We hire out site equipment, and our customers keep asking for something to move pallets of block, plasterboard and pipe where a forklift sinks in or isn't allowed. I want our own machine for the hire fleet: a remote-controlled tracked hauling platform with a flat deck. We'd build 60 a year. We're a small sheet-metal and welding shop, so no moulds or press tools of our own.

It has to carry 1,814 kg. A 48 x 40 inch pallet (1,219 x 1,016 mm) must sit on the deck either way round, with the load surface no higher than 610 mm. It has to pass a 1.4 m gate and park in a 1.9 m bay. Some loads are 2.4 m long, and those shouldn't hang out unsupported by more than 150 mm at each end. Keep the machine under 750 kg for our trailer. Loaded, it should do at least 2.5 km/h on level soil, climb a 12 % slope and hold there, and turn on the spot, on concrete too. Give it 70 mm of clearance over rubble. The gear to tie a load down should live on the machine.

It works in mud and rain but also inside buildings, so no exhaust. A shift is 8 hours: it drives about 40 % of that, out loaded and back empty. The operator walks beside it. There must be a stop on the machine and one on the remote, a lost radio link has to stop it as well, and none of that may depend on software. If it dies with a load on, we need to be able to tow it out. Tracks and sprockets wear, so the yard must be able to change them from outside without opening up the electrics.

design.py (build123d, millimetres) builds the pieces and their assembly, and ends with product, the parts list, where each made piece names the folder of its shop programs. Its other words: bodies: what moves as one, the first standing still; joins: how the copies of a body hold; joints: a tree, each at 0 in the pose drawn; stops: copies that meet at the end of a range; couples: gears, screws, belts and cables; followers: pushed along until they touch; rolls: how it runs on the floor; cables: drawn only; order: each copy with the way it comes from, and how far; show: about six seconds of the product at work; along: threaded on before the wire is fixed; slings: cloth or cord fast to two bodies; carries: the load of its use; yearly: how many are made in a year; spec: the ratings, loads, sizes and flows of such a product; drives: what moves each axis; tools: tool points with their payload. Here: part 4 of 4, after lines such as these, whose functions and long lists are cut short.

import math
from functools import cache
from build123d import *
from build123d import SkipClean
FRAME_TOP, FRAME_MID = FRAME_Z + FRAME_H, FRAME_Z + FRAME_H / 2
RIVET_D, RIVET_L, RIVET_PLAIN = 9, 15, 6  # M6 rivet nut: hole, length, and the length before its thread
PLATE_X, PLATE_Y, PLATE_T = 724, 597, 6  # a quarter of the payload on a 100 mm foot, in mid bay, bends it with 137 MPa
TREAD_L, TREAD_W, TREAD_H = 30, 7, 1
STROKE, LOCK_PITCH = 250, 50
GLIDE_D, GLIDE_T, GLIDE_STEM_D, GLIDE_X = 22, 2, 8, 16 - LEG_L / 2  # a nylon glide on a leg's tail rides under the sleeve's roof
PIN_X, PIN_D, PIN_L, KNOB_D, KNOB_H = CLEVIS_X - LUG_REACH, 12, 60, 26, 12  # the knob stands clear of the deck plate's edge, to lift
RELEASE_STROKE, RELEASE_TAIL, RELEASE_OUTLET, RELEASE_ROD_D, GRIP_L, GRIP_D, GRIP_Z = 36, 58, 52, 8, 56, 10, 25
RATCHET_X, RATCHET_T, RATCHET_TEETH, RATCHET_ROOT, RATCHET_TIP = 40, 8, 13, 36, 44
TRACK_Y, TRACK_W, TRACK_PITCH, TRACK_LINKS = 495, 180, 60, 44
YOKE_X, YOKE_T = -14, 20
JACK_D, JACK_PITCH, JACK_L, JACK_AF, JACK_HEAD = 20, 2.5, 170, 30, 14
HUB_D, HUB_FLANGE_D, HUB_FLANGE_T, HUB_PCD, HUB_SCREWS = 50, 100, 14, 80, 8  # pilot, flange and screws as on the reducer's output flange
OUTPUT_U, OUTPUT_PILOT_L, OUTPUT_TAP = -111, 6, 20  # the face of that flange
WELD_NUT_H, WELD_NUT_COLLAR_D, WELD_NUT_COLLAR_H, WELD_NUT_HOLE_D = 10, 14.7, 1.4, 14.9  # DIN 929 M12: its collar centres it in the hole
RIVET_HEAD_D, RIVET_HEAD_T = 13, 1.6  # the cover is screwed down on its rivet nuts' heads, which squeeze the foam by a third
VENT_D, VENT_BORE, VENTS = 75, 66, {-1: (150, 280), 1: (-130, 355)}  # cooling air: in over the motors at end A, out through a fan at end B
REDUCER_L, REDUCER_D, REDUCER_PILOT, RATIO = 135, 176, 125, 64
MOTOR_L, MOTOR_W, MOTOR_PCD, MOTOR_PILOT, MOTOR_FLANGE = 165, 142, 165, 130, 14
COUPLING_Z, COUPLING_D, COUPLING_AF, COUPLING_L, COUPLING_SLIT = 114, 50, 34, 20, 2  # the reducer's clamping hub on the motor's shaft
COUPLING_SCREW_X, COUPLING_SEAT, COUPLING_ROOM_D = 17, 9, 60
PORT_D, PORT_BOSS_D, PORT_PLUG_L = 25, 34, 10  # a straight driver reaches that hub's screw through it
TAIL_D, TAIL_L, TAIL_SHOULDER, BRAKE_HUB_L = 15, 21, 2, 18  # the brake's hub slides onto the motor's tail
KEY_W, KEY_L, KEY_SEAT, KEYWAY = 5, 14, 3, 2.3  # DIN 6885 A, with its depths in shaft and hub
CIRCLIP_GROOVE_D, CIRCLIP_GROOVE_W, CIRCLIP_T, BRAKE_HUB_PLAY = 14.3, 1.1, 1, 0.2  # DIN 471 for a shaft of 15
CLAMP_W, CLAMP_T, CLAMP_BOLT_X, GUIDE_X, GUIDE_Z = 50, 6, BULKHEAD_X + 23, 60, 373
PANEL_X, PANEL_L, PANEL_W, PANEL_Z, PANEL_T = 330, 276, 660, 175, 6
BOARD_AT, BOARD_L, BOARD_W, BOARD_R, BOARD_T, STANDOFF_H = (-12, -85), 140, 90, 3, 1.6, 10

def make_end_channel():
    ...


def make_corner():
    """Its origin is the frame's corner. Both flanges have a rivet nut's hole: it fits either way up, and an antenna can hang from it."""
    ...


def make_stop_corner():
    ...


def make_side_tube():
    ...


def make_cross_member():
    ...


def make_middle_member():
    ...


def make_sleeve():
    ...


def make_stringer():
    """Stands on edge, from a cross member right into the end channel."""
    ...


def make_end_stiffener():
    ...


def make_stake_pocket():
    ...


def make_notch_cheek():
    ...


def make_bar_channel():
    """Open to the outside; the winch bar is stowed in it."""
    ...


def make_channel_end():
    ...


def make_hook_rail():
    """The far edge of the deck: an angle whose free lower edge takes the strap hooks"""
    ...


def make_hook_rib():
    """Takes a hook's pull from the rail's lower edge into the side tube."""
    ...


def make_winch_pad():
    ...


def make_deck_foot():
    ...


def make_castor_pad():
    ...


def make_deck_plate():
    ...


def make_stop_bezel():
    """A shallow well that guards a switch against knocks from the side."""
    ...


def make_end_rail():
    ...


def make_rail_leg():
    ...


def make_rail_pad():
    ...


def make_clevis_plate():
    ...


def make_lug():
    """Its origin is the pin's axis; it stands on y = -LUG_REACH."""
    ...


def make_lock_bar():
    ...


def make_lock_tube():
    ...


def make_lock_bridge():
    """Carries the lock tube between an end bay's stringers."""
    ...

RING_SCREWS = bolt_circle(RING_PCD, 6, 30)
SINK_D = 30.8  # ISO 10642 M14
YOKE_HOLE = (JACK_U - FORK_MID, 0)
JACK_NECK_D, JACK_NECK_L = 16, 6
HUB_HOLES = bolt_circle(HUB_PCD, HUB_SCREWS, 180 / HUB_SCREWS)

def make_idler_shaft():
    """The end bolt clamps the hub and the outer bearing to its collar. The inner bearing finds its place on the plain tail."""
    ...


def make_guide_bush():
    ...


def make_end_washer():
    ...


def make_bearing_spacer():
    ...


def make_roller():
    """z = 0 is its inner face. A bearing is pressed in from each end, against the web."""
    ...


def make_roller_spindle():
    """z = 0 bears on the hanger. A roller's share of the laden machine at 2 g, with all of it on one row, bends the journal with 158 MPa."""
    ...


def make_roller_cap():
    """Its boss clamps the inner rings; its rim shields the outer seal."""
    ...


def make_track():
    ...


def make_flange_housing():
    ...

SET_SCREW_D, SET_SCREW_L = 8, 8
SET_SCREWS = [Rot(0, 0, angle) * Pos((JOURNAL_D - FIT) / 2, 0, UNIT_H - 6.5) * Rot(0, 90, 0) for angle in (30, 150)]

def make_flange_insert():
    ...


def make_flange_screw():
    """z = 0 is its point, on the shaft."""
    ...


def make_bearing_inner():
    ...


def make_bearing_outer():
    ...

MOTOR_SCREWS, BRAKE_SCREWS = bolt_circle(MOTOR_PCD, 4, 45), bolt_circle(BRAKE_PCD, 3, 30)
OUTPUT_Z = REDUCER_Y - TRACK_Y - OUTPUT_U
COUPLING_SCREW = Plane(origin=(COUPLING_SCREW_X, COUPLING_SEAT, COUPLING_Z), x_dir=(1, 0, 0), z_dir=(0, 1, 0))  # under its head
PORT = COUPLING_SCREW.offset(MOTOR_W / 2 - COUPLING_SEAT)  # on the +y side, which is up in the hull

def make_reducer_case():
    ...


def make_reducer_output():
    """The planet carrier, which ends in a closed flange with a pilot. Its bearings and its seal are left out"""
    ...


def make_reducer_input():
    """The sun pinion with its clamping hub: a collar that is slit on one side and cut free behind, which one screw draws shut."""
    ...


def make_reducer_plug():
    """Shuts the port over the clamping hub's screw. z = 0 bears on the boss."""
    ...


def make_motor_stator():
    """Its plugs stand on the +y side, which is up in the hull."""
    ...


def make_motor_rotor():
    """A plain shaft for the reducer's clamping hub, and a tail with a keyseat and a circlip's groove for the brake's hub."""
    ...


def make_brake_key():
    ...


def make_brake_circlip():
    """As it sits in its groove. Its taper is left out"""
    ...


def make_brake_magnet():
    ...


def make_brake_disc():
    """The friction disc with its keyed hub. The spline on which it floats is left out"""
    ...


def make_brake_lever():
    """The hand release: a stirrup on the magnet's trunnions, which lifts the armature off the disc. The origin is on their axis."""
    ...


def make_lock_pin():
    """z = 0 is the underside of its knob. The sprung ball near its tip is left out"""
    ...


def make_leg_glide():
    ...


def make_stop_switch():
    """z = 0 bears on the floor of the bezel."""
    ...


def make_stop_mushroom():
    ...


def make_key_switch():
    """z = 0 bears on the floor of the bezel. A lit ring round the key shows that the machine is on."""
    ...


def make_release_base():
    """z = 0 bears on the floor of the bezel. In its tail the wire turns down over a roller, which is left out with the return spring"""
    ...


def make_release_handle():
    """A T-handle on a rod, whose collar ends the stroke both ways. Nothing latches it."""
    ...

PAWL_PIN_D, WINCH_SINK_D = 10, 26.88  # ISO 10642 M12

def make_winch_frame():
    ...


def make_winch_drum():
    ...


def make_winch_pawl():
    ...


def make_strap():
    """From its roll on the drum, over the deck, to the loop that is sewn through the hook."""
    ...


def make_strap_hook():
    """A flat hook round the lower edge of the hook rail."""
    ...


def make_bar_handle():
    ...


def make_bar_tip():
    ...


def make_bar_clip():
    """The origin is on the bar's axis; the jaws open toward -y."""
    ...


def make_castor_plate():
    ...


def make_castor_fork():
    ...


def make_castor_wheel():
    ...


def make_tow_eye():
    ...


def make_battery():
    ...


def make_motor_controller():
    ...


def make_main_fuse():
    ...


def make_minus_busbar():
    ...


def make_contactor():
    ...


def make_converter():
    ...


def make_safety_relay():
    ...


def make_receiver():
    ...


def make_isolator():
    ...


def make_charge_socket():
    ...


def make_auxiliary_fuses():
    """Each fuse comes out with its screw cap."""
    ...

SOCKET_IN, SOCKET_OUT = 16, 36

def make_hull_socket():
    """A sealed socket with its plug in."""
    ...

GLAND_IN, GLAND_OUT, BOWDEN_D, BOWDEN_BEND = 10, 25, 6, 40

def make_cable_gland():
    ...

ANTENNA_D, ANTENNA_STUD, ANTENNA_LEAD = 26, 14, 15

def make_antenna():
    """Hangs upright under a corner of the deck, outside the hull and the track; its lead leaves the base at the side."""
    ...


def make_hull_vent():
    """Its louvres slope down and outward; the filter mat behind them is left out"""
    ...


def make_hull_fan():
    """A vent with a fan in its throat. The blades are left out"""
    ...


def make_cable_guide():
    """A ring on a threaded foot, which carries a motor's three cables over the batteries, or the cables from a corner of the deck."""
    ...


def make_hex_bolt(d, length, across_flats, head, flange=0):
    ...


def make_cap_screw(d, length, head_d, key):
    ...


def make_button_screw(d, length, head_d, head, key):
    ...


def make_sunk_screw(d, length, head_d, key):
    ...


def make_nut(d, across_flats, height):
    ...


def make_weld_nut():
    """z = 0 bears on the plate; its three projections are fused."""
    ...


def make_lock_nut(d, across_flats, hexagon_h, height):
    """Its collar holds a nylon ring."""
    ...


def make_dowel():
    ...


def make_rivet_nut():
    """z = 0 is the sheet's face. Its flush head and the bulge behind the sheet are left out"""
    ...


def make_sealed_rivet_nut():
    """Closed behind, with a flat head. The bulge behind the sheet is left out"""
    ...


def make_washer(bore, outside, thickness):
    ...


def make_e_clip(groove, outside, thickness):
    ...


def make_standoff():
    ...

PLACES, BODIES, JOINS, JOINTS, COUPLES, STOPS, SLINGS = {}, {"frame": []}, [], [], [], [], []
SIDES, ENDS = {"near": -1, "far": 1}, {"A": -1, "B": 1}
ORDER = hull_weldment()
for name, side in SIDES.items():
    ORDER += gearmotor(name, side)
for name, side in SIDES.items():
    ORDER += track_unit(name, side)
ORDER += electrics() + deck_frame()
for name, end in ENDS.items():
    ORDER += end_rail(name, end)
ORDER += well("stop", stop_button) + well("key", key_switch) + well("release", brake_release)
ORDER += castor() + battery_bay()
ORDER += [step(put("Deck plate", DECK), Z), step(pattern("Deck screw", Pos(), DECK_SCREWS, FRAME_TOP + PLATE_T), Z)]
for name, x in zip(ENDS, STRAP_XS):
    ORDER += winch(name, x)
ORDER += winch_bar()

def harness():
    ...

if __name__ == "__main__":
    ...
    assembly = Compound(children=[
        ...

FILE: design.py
        *[place * make_idler_shaft() for place in PLACES["Idler shaft"]],  # Idler shaft
        *[place * make_guide_bush() for place in PLACES["Guide bush"]],  # Guide bush
        *[place * make_end_washer() for place in PLACES["End washer"]],  # End washer
        *[place * make_roller() for place in PLACES["Roller"]],  # Roller
        *[place * make_roller_spindle() for place in PLACES["Roller spindle"]],  # Roller spindle
        *[place * make_bearing_spacer() for place in PLACES["Bearing spacer"]],  # Bearing spacer
        *[place * make_roller_cap() for place in PLACES["Roller cap"]],  # Roller cap
        *[place * make_side_tube() for place in PLACES["Side tube"]],  # Side tube
        *[place * make_cross_member() for place in PLACES["Cross member"]],  # Cross member
        *[place * make_middle_member() for place in PLACES["Middle member"]],  # Middle member
        *[place * make_sleeve() for place in PLACES["Sleeve"]],  # Sleeve
        *[place * make_stringer() for place in PLACES["Stringer"]],  # Stringer
        *[place * make_end_stiffener() for place in PLACES["End stiffener"]],  # End stiffener
        *[place * make_end_channel() for place in PLACES["End channel"]],  # End channel
        *[place * make_corner() for place in PLACES["Corner"]],  # Corner
        *[place * make_stop_corner() for place in PLACES["Stop corner"]],  # Stop corner
        *[place * make_notch_cheek() for place in PLACES["Notch cheek"]],  # Notch cheek
        *[place * make_stake_pocket() for place in PLACES["Stake pocket"]],  # Stake pocket
        *[place * make_hook_rail() for place in PLACES["Hook rail"]],  # Hook rail
        *[place * make_hook_rib() for place in PLACES["Hook rib"]],  # Hook rib
        *[place * make_channel_end() for place in PLACES["Channel end"]],  # Channel end
        *[place * make_bar_channel() for place in PLACES["Bar channel"]],  # Bar channel
        *[place * make_winch_pad() for place in PLACES["Winch pad"]],  # Winch pad
        *[place * make_castor_pad() for place in PLACES["Castor pad"]],  # Castor pad
        *[place * make_deck_foot() for place in PLACES["Deck foot"]],  # Deck foot
        *[place * make_lug() for place in PLACES["Lug"]],  # Lug
        *[place * make_end_rail() for place in PLACES["End rail"]],  # End rail
        *[place * make_rail_leg() for place in PLACES["Rail leg"]],  # Rail leg
        *[place * make_rail_pad() for place in PLACES["Rail pad"]],  # Rail pad
        *[place * make_clevis_plate() for place in PLACES["Clevis plate"]],  # Clevis plate
        *[place * make_lock_bar() for place in PLACES["Lock bar"]],  # Lock bar
        *[place * make_lock_tube() for place in PLACES["Lock tube"]],  # Lock tube
        *[place * make_lock_bridge() for place in PLACES["Lock bridge"]],  # Lock bridge
        *[place * make_stop_bezel() for place in PLACES["Stop bezel"]],  # Stop bezel
        *[place * make_deck_plate() for place in PLACES["Deck plate"]],  # Deck plate
        *[place * make_track() for place in PLACES["Track"]],  # Track
        *[place * make_reducer_case() for place in PLACES["Reducer case"]],  # Reducer case
        *[place * make_reducer_output() for place in PLACES["Reducer output"]],  # Reducer output
        *[place * make_reducer_input() for place in PLACES["Reducer input"]],  # Reducer input
        *[place * make_reducer_plug() for place in PLACES["Reducer plug"]],  # Reducer plug
        *[place * make_motor_stator() for place in PLACES["Motor stator"]],  # Motor stator
        *[place * make_motor_rotor() for place in PLACES["Motor rotor"]],  # Motor rotor
        *[place * make_brake_magnet() for place in PLACES["Brake magnet"]],  # Brake magnet
        *[place * make_brake_disc() for place in PLACES["Brake disc"]],  # Brake disc
        *[place * make_brake_lever() for place in PLACES["Brake lever"]],  # Brake lever
        *[place * make_brake_key() for place in PLACES["Brake key"]],  # Brake key
        *[place * make_brake_circlip() for place in PLACES["Brake circlip"]],  # Brake circlip
        *[place * make_release_base() for place in PLACES["Release base"]],  # Release base
        *[place * make_release_handle() for place in PLACES["Release handle"]],  # Release handle
        *[place * make_flange_housing() for place in PLACES["Flange bearing housing"]],  # Flange bearing housing
        *[place * make_flange_insert() for place in PLACES["Flange bearing insert"]],  # Flange bearing insert
        *[place * make_flange_screw() for place in PLACES["Flange bearing screw"]],  # Flange bearing screw
        *[place * make_bearing_inner() for place in PLACES["Bearing inner ring"]],  # Bearing inner ring
        *[place * make_bearing_outer() for place in PLACES["Bearing outer ring"]],  # Bearing outer ring
        *[place * make_lock_pin() for place in PLACES["Lock pin"]],  # Lock pin
        *[place * make_leg_glide() for place in PLACES["Leg glide"]],  # Leg glide
        *[place * make_stop_switch() for place in PLACES["Stop switch"]],  # Stop switch
        *[place * make_stop_mushroom() for place in PLACES["Stop mushroom"]],  # Stop mushroom
        *[place * make_key_switch() for place in PLACES["Key switch"]],  # Key switch
        *[place * make_winch_frame() for place in PLACES["Winch frame"]],  # Winch frame
        *[place * make_winch_drum() for place in PLACES["Winch drum"]],  # Winch drum
        *[place * make_winch_pawl() for place in PLACES["Winch pawl"]],  # Winch pawl
        *[place * make_strap() for place in PLACES["Strap"]],  # Strap
        *[place * make_strap_hook() for place in PLACES["Strap hook"]],  # Strap hook
        *[place * make_bar_handle() for place in PLACES["Bar handle"]],  # Bar handle
        *[place * make_bar_tip() for place in PLACES["Bar tip"]],  # Bar tip
        *[place * make_bar_clip() for place in PLACES["Bar clip"]],  # Bar clip
        *[place * make_castor_plate() for place in PLACES["Castor plate"]],  # Castor plate
        *[place * make_castor_fork() for place in PLACES["Castor fork"]],  # Castor fork
        *[place * make_castor_wheel() for place in PLACES["Castor wheel"]],  # Castor wheel
        *[place * make_tow_eye() for place in PLACES["Tow eye"]],  # Tow eye
        *[place * make_battery() for place in PLACES["Battery"]],  # Battery
        *[place * make_motor_controller() for place in PLACES["Motor controller"]],  # Motor controller
        *[place * make_main_fuse() for place in PLACES["Main fuse"]],  # Main fuse
        *[place * make_minus_busbar() for place in PLACES["Minus busbar"]],  # Minus busbar
        *[place * make_contactor() for place in PLACES["Contactor"]],  # Contactor
        *[place * make_auxiliary_fuses() for place in PLACES["Auxiliary fuses"]],  # Auxiliary fuses
        *[place * make_converter() for place in PLACES["Converter"]],  # Converter
        *[place * make_safety_relay() for place in PLACES["Safety relay"]],  # Safety relay
        *[place * make_receiver() for place in PLACES["Receiver"]],  # Receiver
        *[place * make_isolator() for place in PLACES["Isolator"]],  # Isolator
        *[place * make_charge_socket() for place in PLACES["Charge socket"]],  # Charge socket
        *[place * make_hull_socket() for place in PLACES["Hull socket"]],  # Hull socket
        *[place * make_hull_socket() for place in PLACES["Antenna socket"]],  # Antenna socket
        *[place * make_cable_gland() for place in PLACES["Cable gland"]],  # Cable gland
        *[place * make_antenna() for place in PLACES["Antenna"]],  # Antenna
        *[place * make_hull_vent() for place in PLACES["Hull vent"]],  # Hull vent
        *[place * make_hull_fan() for place in PLACES["Hull fan"]],  # Hull fan
        *[place * make_nut(VENT_D, 85, 7) for place in PLACES["Vent nut"]],  # Vent nut

        *[place * make_rivet_nut() for place in PLACES["Rivet nut"]],  # Rivet nut
        *[place * make_sealed_rivet_nut() for place in PLACES["Sealed rivet nut"]],  # Sealed rivet nut
        *[place * make_cable_guide() for place in PLACES["Cable guide"]],  # Cable guide
        *[place * make_standoff() for place in PLACES["Standoff"]],  # Standoff
        *[place * make_hex_bolt(10, 30, 15, 8.6, 22) for place in PLACES["Roller bolt"]],  # Roller bolt
        *[place * make_hex_bolt(10, 25, 15, 8.6, 22) for place in PLACES["End bolt"]],  # End bolt
        *[place * make_hex_bolt(10, 20, 15, 8.6, 22) for place in PLACES["Foot bolt"]],  # Foot bolt
        *[place * make_hex_bolt(12, 20, 16, 10.4, 26) for place in PLACES["Slide bolt"]],  # Slide bolt
        *[place * make_hex_bolt(12, 25, 16, 10.4, 26) for place in PLACES["Guide bolt"]],  # Guide bolt
        *[place * make_hex_bolt(12, 25, 16, 10.4, 26) for place in PLACES["Mount bolt"]],  # Mount bolt
        *[place * make_weld_nut() for place in PLACES["Weld nut"]],  # Weld nut
        *[place * make_dowel() for place in PLACES["Dowel"]],  # Dowel
        *[place * make_hex_bolt(14, 50, 21, 8.8) for place in PLACES["Bearing bolt"]],  # Bearing bolt
        *[place * make_washer(15, 28, 2.5) for place in PLACES["Bearing washer"]],  # Bearing washer
        *[place * make_lock_nut(14, 21, 12.8, 17) for place in PLACES["Bearing nut"]],  # Bearing nut
        *[place * make_sunk_screw(14, 50, SINK_D, 10) for place in PLACES["Sunk screw"]],  # Sunk screw
        *[place * make_washer(15, 28, 2.5) for place in PLACES["Fork washer"]],  # Fork washer
        *[place * make_lock_nut(14, 21, 12.8, 17) for place in PLACES["Fork nut"]],  # Fork nut
        *[place * make_cap_screw(10, 25, 16, 8) for place in PLACES["Wheel screw"]],  # Wheel screw
        *[place * make_cap_screw(10, 130, 16, 8) for place in PLACES["Sprocket screw"]],  # Sprocket screw
        *[place * make_cap_screw(10, 35, 16, 8) for place in PLACES["Ring screw"]],  # Ring screw
        *[place * make_cap_screw(10, 30, 16, 8) for place in PLACES["Motor screw"]],  # Motor screw
        *[place * make_cap_screw(6, 20, 10, 5) for place in PLACES["Coupling screw"]],  # Coupling screw
        *[place * make_cap_screw(6, 50, 10, 5) for place in PLACES["Brake screw"]],  # Brake screw
        *[place * make_cap_screw(8, 16, 13, 6) for place in PLACES["Panel screw"]],  # Panel screw
        *[place * make_cap_screw(6, 20, 10, 5) for place in PLACES["Clamp screw"]],  # Clamp screw
        *[place * make_hex_bolt(8, 16, 13, 5.3) for place in PLACES["Clevis screw"]],  # Clevis screw
        *[place * make_cap_screw(8, 16, 13, 6) for place in PLACES["Castor screw"]],  # Castor screw
        *[place * make_cap_screw(10, 20, 16, 8) for place in PLACES["Winch screw"]],  # Winch screw
        *[place * make_sunk_screw(12, 20, WINCH_SINK_D, 8) for place in PLACES["Winch sunk screw"]],  # Winch sunk screw
        *[place * make_cap_screw(10, 16, 16, 8) for place in PLACES["Rail stop screw"]],  # Rail stop screw
        *[place * make_cap_screw(5, 10, 8.5, 4) for place in PLACES["Unit screw"]],  # Unit screw
        *[place * make_cap_screw(5, 16, 8.5, 4) for place in PLACES["Wall screw"]],  # Wall screw
        *[place * make_lock_nut(5, 8, 4.7, 6.2) for place in PLACES["Small nut"]],  # Small nut
        *[place * make_cap_screw(3, 6, 5.5, 2.5) for place in PLACES["Board screw"]],  # Board screw
        *[place * make_button_screw(6, 20, 10.5, 3.3, 4) for place in PLACES["Deck screw"]],  # Deck screw
        *[place * make_button_screw(6, 16, 10.5, 3.3, 4) for place in PLACES["Cover screw"]],  # Cover screw
        *[place * make_button_screw(6, 20, 10.5, 3.3, 4) for place in PLACES["Clip screw"]],  # Clip screw
        *[place * make_button_screw(5, 8, 9.5, 2.75, 3) for place in PLACES["Access screw"]],  # Access screw
        *[place * make_button_screw(5, 16, 9.5, 2.75, 3) for place in PLACES["Bezel screw"]],  # Bezel screw
        *[place * make_nut(16, 24, 14.8) for place in PLACES["Tow eye nut"]],  # Tow eye nut
        *[place * make_nut(16, 22, 5) for place in PLACES["Socket nut"]],  # Socket nut
        *[place * make_nut(22, 28, 6) for place in PLACES["Stop nut"]],  # Stop nut
        *[place * make_e_clip(12, 23, 1.3) for place in PLACES["Jack clip"]],  # Jack clip
    ])

S235, S355, C45, FREE_CUTTING, ALUMINIUM = "mild steel S235", "structural steel S355", "steel C45", "free-cutting steel 11SMnPb30", "aluminium 5052-H32"
GREEN, DARK, BLACK, ZINC, BLACKENED, YELLOW_ZINC = "#0cb038 paint", "#403e46 paint", "#19171b paint", "zinc steel", "blackened steel", "brass"
MADE = {
    "Tub": (S235, GREEN),
    "Hull side": (S235, GREEN),
    "Drive ring": (S355, GREEN),
    "Battery stop": (S235, GREEN),
    "Tow pad": (S235, GREEN),
    "Bulkhead": (S235, GREEN),
    "Panel bearer": (S235, GREEN),
    "Cover strip": (S235, GREEN),
    "Deck ledge": (S235, GREEN),
    "Hull gasket": ("foam", "black foam"),  # closed-cell EPDM, like the battery pads
    "Hull cover": (ALUMINIUM, GREEN),
    "Panel": (ALUMINIUM, "aluminium"),
    "Interface board": ("FR4", "green plastic"),
    "Battery clamp": (S235, ZINC),
    "Battery pad": ("foam", "black foam"),
    "Frame floor": (S355, GREEN),
    "Roller hanger": (S355, GREEN),
    "Near inner beam": (S355, GREEN),
    "Far inner beam": (S355, GREEN),
    "Near outer beam": (S355, GREEN),
    "Far outer beam": (S355, GREEN),
    "Jack plate": (S235, GREEN),
    "Spine": (S355, GREEN),
    "Top bracket": (S355, GREEN),
    "Gusset": (S235, GREEN),
    "Frame rib": (S235, GREEN),
    "Strut plate": (S235, GREEN),
    "Mount plate": (S235, GREEN),
    "Yoke": (S355, GREEN),
    "Fork cheek": (S235, GREEN),
    "Fork top": (S355, GREEN),
    "Access plate": ("stainless steel 304", "stainless steel"),
    "Jack screw": (C45, ZINC),
    "Toothed wheel": ("wear steel 450 HB", "#26262b paint"),
    "Idler hub": (C45, BLACKENED),
    "Drive shaft": (C45, BLACKENED),
    "Idler shaft": (C45, BLACKENED),
    "Guide bush": (C45, ZINC),
    "End washer": (FREE_CUTTING, BLACK),
    "Roller": (C45, BLACK),
    "Roller spindle": (S355, GREEN),
    "Bearing spacer": (FREE_CUTTING, ZINC),
    "Roller cap": (FREE_CUTTING, DARK),
    "Side tube": (S235, DARK),
    "Cross member": (S235, DARK),
    "Middle member": (S235, DARK),
    "Sleeve": (S235, DARK),
    "Stringer": (S235, DARK),
    "End stiffener": (S235, DARK),
    "End channel": (S235, DARK),
    "Corner": (S235, DARK),
    "Stop corner": (S235, DARK),
    "Notch cheek": (S235, DARK),
    "Stake pocket": (S235, DARK),
    "Hook rail": (S235, DARK),
    "Hook rib": (S235, DARK),
    "Channel end": (S235, DARK),
    "Bar channel": (S235, DARK),
    "Winch pad": (S235, DARK),
    "Castor pad": (S235, DARK),
    "Deck foot": (S235, DARK),
    "Lug": (S235, DARK),
    "End rail": (S235, DARK),
    "Rail leg": (S235, DARK),
    "Rail pad": (S235, DARK),
    "Clevis plate": (S235, DARK),
    "Lock bar": (S235, DARK),
    "Lock tube": (S235, DARK),
    "Lock bridge": (S235, DARK),
    "Stop bezel": ("PA12", "#2a292d plastic"),
    "Deck plate": (ALUMINIUM, "#0fc846 paint"),
}


def bought(name, finish, grams, material="steel", threads=()):
    return {"bought": name, "finish": finish, "material": material, "grams": grams, **({"threads": list(threads)} if threads else {})}


def thread(male, d, pitch, z0, z1, x=0, y=0):
    return {"male": male, "d": d, "pitch": pitch, "from": [x, y, z0], "to": [x, y, z1]}


def thread_under(plane, d, pitch, start, end):
    """A tapped hole along a plane's normal, between two depths under it."""
    return {**thread(False, d, pitch, 0, 0), "from": list(plane.offset(-start).origin), "to": list(plane.offset(-end).origin)}


def flange_bolt(d, pitch, length, grams):
    return bought(f"DIN 6921 flange bolt M{d}x{length}, 10.9, yellow zinc", YELLOW_ZINC, grams, threads=[thread(True, d, pitch, -max(length - 30, 0), -length)])


REDUCER = f"planetary reducer {RATIO}:1, 1200 N m rated, 1800 peak, sealed output flange {HUB_FLANGE_D} on tapered roller bearings, 20 kN radial, 15 kN axial"
MOTOR = "brushless motor 48 V 3 kW 3000 rpm, 9.5 N m, with Hall sensors and thermistor"
BRAKE = "spring-applied brake 24 V 25 W 12 N m with hand release lever"
RELEASE = f"non-locking T-handle cable pull, 22 mm bush, {RELEASE_STROKE} mm stroke, with return spring and side outlet"
FLANGE_UNIT = "flange bearing unit UCFL207"
STOP = "emergency stop button 22 mm, latching, 2 NC, 24 V 6 A"
WINCH, WEBBING, BAR, CASTOR = "strap winch 2 in with ratchet, 1513 kg", "winch strap 50 mm with flat hook, 1513 kg", "winch bar 28 in", "swivel castor 250 mm, flat-free tyre"
# Screws in tapped holes and the tow eye's nut take medium thread locker, and the reducers, mount plates, tow eye and the units in the end walls
# are bedded in flange sealant; neither is drawn
BOUGHT = {
    "Track": bought(f"rubber track {TRACK_W} x {TRACK_PITCH} x {TRACK_LINKS} with steel cores", "#302d33 rubber", 24000, "rubber"),
    "Reducer case": bought(REDUCER, "grey paint", 13000, threads=[*[thread(False, 10, 1.5, 0, 22, *p) for p in RING_SCREWS],
                                                                   *[thread(False, 10, 1.5, REDUCER_L, REDUCER_L - 18, *p) for p in MOTOR_SCREWS],
                                                                   thread_under(PORT, PORT_D, 1.5, 0, PORT_PLUG_L + 4)]),
    "Reducer output": bought(REDUCER, "steel", 5500, threads=[thread(False, 10, 1.5, OUTPUT_Z, OUTPUT_Z + OUTPUT_TAP, *p) for p in HUB_HOLES]),
    "Reducer input": bought(REDUCER, "steel", 700, threads=[thread_under(COUPLING_SCREW, 6, 1, COUPLING_SEAT + COUPLING_SLIT / 2, COUPLING_SEAT + COUPLING_AF / 2)]),
    "Coupling screw": {"bought": "ISO4762 M6x20", "finish": BLACKENED},
    "Reducer plug": bought(f"blanking plug M{PORT_D}x1.5 with hexagon socket", "black plastic", 8, "PA6", [thread(True, PORT_D, 1.5, 0, -PORT_PLUG_L)]),
    "Motor stator": bought(MOTOR, BLACK, 8000, threads=[thread(False, 6, 1, MOTOR_L, MOTOR_L - 14, *p) for p in BRAKE_SCREWS]),
    "Motor rotor": bought(MOTOR, "steel", 3200),
    "Brake magnet": bought(BRAKE, ZINC, 1900),
    "Brake disc": bought(BRAKE, "steel", 250),
    "Brake lever": bought(BRAKE, ZINC, 160),
    "Brake key": bought(f"parallel key DIN 6885 A {KEY_W}x{KEY_W}x{KEY_L}", "steel", 3),
    "Brake circlip": {**bought(f"circlip DIN 471 {TAIL_D}x{CIRCLIP_T}", BLACKENED, 1, "spring steel"), "flexible": True},
    "Release base": bought(RELEASE, ZINC, 120, threads=[thread(True, 22, 1, 0, -14)]),
    "Release handle": bought(RELEASE, BLACK, 65),
    "Flange bearing housing": bought(FLANGE_UNIT, BLACK, 750, "cast iron"),
    "Flange bearing insert": bought(FLANGE_UNIT, "steel", 450, threads=[
        {**thread(False, SET_SCREW_D, 1, 0, 0), "from": list(seat.position), "to": list((seat * Pos(0, 0, 6)).position)} for seat in SET_SCREWS]),
    "Flange bearing screw": bought(FLANGE_UNIT, BLACKENED, 2, threads=[thread(True, SET_SCREW_D, 1, SET_SCREW_L, 0)]),
    "Bearing inner ring": {"bought": "BEARING 6205"},
    "Bearing outer ring": {"bought": "BEARING 6205"},
    "Lock pin": bought(f"detent pin {PIN_D} x {PIN_L}, hardened, with knob", BLACK, 75),
    "Leg glide": bought(f"push-in nylon glide {GLIDE_D} x {GLIDE_T}, stem {GLIDE_STEM_D}", "black plastic", 1, "PA6"),
    "Stop switch": bought(STOP, "#e6b800 plastic", 45, "PA6", [thread(True, 22, 1, 0, -14)]),
    "Stop mushroom": bought(STOP, "#d21432 plastic", 15, "PA6"),
    "Key switch": bought("key switch 22 mm with pilot lamp, 60 V 1 A", "chrome", 60, "PA6", [thread(True, 22, 1, 0, -14)]),
    "Stop nut": bought("panel nut M22x1", "black plastic", 3, "PA6", [thread(False, 22, 1, 0, 6)]),
    "Winch frame": bought(WINCH, "#26242a paint", 1450),
    "Winch drum": bought(WINCH, "#26242a paint", 950),
    "Winch pawl": bought(WINCH, "#26242a paint", 50),
    "Strap": bought(WEBBING, "#f5c400 fabric", 490, "fabric"),
    "Strap hook": bought(WEBBING, BLACK, 420),
    "Bar handle": bought(BAR, "#2b2a30 paint", 1300),
    "Bar tip": bought(BAR, "chrome", 160),
    "Bar clip": bought("rubber tool clip 28 mm", "black rubber", 45, "rubber"),
    "Castor plate": bought(CASTOR, DARK, 950),
    "Castor fork": bought(CASTOR, DARK, 1500),
    "Castor wheel": bought(CASTOR, "#2a262b rubber", 2300, "rubber"),
    "Tow eye": bought("eye bolt M16, grade 8, 1000 kg at any angle in its plane", BLACK, 290, threads=[thread(True, 16, 2, 0, -27)]),
    "Battery": bought("LiFePO4 battery 12.8 V 135 Ah, 150 A rated, 300 A peak, with BMS protection, thermistor and handle", "dark grey plastic", 14000, "ABS"),
    "Motor controller": bought("brushless motor controller 48 V, 80 A rated, 160 A peak, RS-485", "aluminium", 1600, "aluminium"),
    "Main fuse": bought("class T fuse 300 A 160 V in covered holder", "black plastic", 320, "PA6"),
    "Minus busbar": bought("covered busbar 300 A, 4 studs", "black plastic", 240, "PA6"),
    "Contactor": bought("contactor 48 V 300 A, coil 24 V 12 W, with mirror contact and precharge resistor", "black plastic", 750, "PA6"),
    "Auxiliary fuses": bought("sealed twin panel fuse holder 80 V, 5 A converter and 25 A charger", "black plastic", 80, "PA6"),
    "Converter": bought("DC-DC converter 48 V to 24 V 120 W, with enable input", "aluminium", 350, "aluminium"),
    "Safety relay": bought("two-channel safety relay 24 V, three safety contacts 6 A, with monitored reset", "yellow plastic", 220, "PA6"),
    "Receiver": bought("industrial radio receiver 24 V 5 W, two antennas, two-channel stop relays PL d and start relay", "black plastic", 350, "ABS"),
    "Isolator": bought("battery isolator switch 48 V 300 A", "red plastic", 240, "PA6"),
    "Charge socket": bought("charging socket 48 V 25 A with cap and drive-inhibit pilot contacts", "black plastic", 80, "PA6"),
    "Hull socket": bought("sealed 4-pole panel socket M16 with keyed plug, 10 A", "black plastic", 35, "PA6", [thread(True, 16, 1.5, 0, -SOCKET_IN)]),
    "Antenna socket": bought("sealed coaxial bulkhead socket M16 with plug", "nickel", 50, "brass", [thread(True, 16, 1.5, 0, -SOCKET_IN)]),
    "Cable gland": bought("cable gland M16x1.5 for 5 to 9 mm, with seal", "nickel", 25, "brass", [thread(True, 16, 1.5, 0, -GLAND_IN)]),
    "Antenna": bought("stub antenna 900 MHz, M6 stud, side lead", "black plastic", 60, "ABS", [thread(True, 6, 1, 0, -ANTENNA_STUD)]),
    "Socket nut": bought("lock nut M16x1.5", "nickel", 8, "brass", [thread(False, 16, 1.5, 0, 5)]),
    "Cable guide": bought("screw-in cable ring 36 mm, M6", "black plastic", 12, "PA6", [thread(True, 6, 1, 0, -CLAMP_T)]),
    "Hull vent": bought("louvred filter vent M75x1.5 with seal, 26 cm2 free", "black plastic", 60, "PA6", [thread(True, VENT_D, 1.5, 0, -14)]),
    "Hull fan": bought("louvred filter fan 24 V 4 W, 30 m3/h, M75x1.5 with seal", "black plastic", 140, "PA6", [thread(True, VENT_D, 1.5, 0, -14)]),
    "Vent nut": bought("lock nut M75x1.5", "black plastic", 18, "PA6", [thread(False, VENT_D, 1.5, 0, 7)]),
    "Rivet nut": bought("rivet nut M6, knurled, reduced head, grip 2 to 4.5", ZINC, 4, threads=[thread(False, 6, 1, -RIVET_PLAIN, -RIVET_L)]),
    "Sealed rivet nut": bought("closed-end rivet nut M6, knurled, flat head, grip 0.5 to 3", ZINC, 7,
                               threads=[thread(False, 6, 1, RIVET_HEAD_T - RIVET_PLAIN, -RIVET_L)]),
    "Standoff": bought("hexagon standoff M3 x 10, male and female", "brass", 2, "brass",
                       [thread(True, 3, 0.5, 0, -PANEL_T), thread(False, 3, 0.5, STANDOFF_H, STANDOFF_H - 7)]),
    "Roller bolt": flange_bolt(10, 1.5, 30, 32),
    "End bolt": flange_bolt(10, 1.5, 25, 29),
    "Foot bolt": flange_bolt(10, 1.5, 20, 27),
    "Slide bolt": flange_bolt(12, 1.75, 20, 39),
    "Guide bolt": flange_bolt(12, 1.75, 25, 43),
    "Mount bolt": flange_bolt(12, 1.75, 25, 43),
    "Weld nut": bought("hexagon weld nut DIN 929 M12", GREEN, 14, threads=[thread(False, 12, 1.75, -WELD_NUT_COLLAR_H, WELD_NUT_H)]),
    "Sunk screw": bought("countersunk socket screw M14x50, 10.9", ZINC, 68, threads=[thread(True, 14, 2, (14 - SINK_D) / 2, -50)]),
    **{name: {"bought": size, "finish": ZINC} for name, size in {
        "Bearing bolt": "ISO4017 M14x50", "Bearing washer": "ISO7089 M14", "Bearing nut": "ISO7040 M14", "Dowel": "ISO2338 12x20",
        "Fork washer": "ISO7089 M14", "Fork nut": "ISO7040 M14", "Wheel screw": "ISO4762 M10x25", "Ring screw": "ISO4762 M10x35",
        "Motor screw": "ISO4762 M10x30", "Brake screw": "ISO4762 M6x50", "Panel screw": "ISO4762 M8x16", "Clamp screw": "ISO4762 M6x20",
        "Clevis screw": "ISO4017 M8x16", "Castor screw": "ISO4762 M8x16", "Winch screw": "ISO4762 M10x20", "Unit screw": "ISO4762 M5x10",
        "Board screw": "ISO4762 M3x6", "Deck screw": "ISO7380 M6x20", "Cover screw": "ISO7380 M6x16", "Clip screw": "ISO7380 M6x20",
        "Wall screw": "ISO4762 M5x16", "Small nut": "ISO7040 M5", "Winch sunk screw": "ISO10642 M12x20",
        "Access screw": "ISO7380 M5x8", "Bezel screw": "ISO7380 M5x16", "Tow eye nut": "ISO4032 M16", "Rail stop screw": "ISO4762 M10x16",
        "Sprocket screw": "ISO4762 M10x130", "Jack clip": "DIN6799 12"}.items()},
}
PIECES = {name: {"folder": name.lower().replace(" ", "_"), "material": material, "finish": finish} for name, (material, finish) in MADE.items()}
PIECES["Jack screw"]["threads"] = [thread(True, JACK_D, JACK_PITCH, JACK_HEAD + JACK_NECK_L, JACK_L)]
PIECES["Yoke"]["threads"] = [thread(False, JACK_D, JACK_PITCH, -YOKE_T / 2, YOKE_T / 2, *YOKE_HOLE)]

PAYLOAD_KG = 1814
CLICK = 360 / RATCHET_TEETH
MOTOR_NM, MOTOR_RPM, OVERLOAD, EFFICIENCY = 9.5, 3000, 2, 0.9  # 547 N m at the sprocket, 1094 peak, and 3.2 km/h
PINS_UP, PINS_DOWN = [{"move": {f"lock {name}": lift for name in ENDS}, "seconds": 0.3} for lift in (PIN_L + 5, 0)]

product = {
    "name": "Tracked cargo hauling platform",
    "yearly": 60,
    "pieces": {**PIECES, **BOUGHT},
    "bodies": BODIES,
    "joins": JOINS,
    "joints": JOINTS,
    "stops": STOPS,
    "couples": COUPLES,
    "slings": SLINGS,
    "followers": [{"joint": f"pawl {name}", "between": [f"Winch pawl-{k}", f"Winch drum-{k}"], "toward": 1} for k, name in enumerate(ENDS, 1)],
    "drives": [{"joint": f"{name} track", "by": [f"Motor stator-{k}", f"Motor rotor-{k}"], "rated": MOTOR_NM * RATIO * EFFICIENCY,
                "peak": MOTOR_NM * RATIO * EFFICIENCY * OVERLOAD, "speed": MOTOR_RPM * 6 / RATIO, "brake": True} for k, name in enumerate(SIDES, 1)],
    "tools": [{"on": "Deck plate-1", "at": [0, 0, FRAME_TOP + PLATE_T + TREAD_H], "payload_kg": PAYLOAD_KG}],
    "carries": [{"on": ["Deck plate-1"], "newtons": round(PAYLOAD_KG * 9.81)}],
    "rolls": {"along": [1, 0, 0], "wheels": [["near track", "Toothed wheel-2"], ["far track", "Toothed wheel-4"]]},
    # 48 V, 4 x 135 Ah LiFePO4 in series, 300 A fuse, 50 mm2: battery plus, main fuse, isolator, two contactors in series; 35 mm2 to both motor
    #   controllers (80 A rated, 160 A peak each); back through the minus busbar. Each has a 3 x 16 mm2 phase cable and a Hall and thermistor cable to its motor.
    # 48 V, 25 A fuse ahead of the isolator: the charge socket, so that the machine charges switched off.
    # 48 V, 5 A fuse behind the isolator: the converter, which the key switch turns on.
    # 24 V, converter, 5 A: the interface board, which feeds the safety relay (3.1 A with all that it switches), the receiver (0.2 A) and the fan (0.2 A),
    #   and makes 5 V for its processor.
    # 24 V stop rail, 2.5 A: the first contactor's coil (0.5 A) and both brakes (1 A each) on the board's three switches, each with a suppressor that lets it
    #   drop at once. One of the safety relay's contacts breaks the rail's plus and another its minus, each through its own cable and plug; the processor
    #   watches both. Without either of them the drives are dead and the brakes are on, so no single short keeps the machine running.
    # 24 V, 0.5 A, through the relay's third contact: the second contactor's coil, by a cable that doesn't touch the board.
    # The safety relay's two channels run through the stop button, the receiver's stop relays (the transmitter's stop, or a lost link) and the charge socket's
    #   pilot contacts. The receiver's start relay resets it, through both contactors' mirror contacts in series.
    # RS-485 from the board commands the controllers; a coaxial cable runs from each antenna to the receiver.
    "cables": harness(),
    "order": ORDER,
    "show": [PINS_UP, {"move": {"rail A": STROKE, "rail B": STROKE}, "seconds": 0.7}, PINS_DOWN,
             {"move": {"winch A": CLICK + 5, "winch B": CLICK + 5}, "seconds": 0.4}, {"move": {"winch A": CLICK, "winch B": CLICK}, "seconds": 0.2},
             {"move": {"roll": 900}, "seconds": 1.8}, {"move": {"roll": 0}, "seconds": 1.8},
             PINS_UP, {"move": {"rail A": 0, "rail B": 0}, "seconds": 0.7}, PINS_DOWN],
    # The watts are a shift's mean, out of 6.9 kWh: it drives for 40 % of the time, out laden at 2.91 kW and back empty at 0.87 kW, and waits at 32 W.
    "spec": {"size": [1651, None, None], "grams": 640000, "volts": 48, "watts": 775, "run_hours": 8},
}
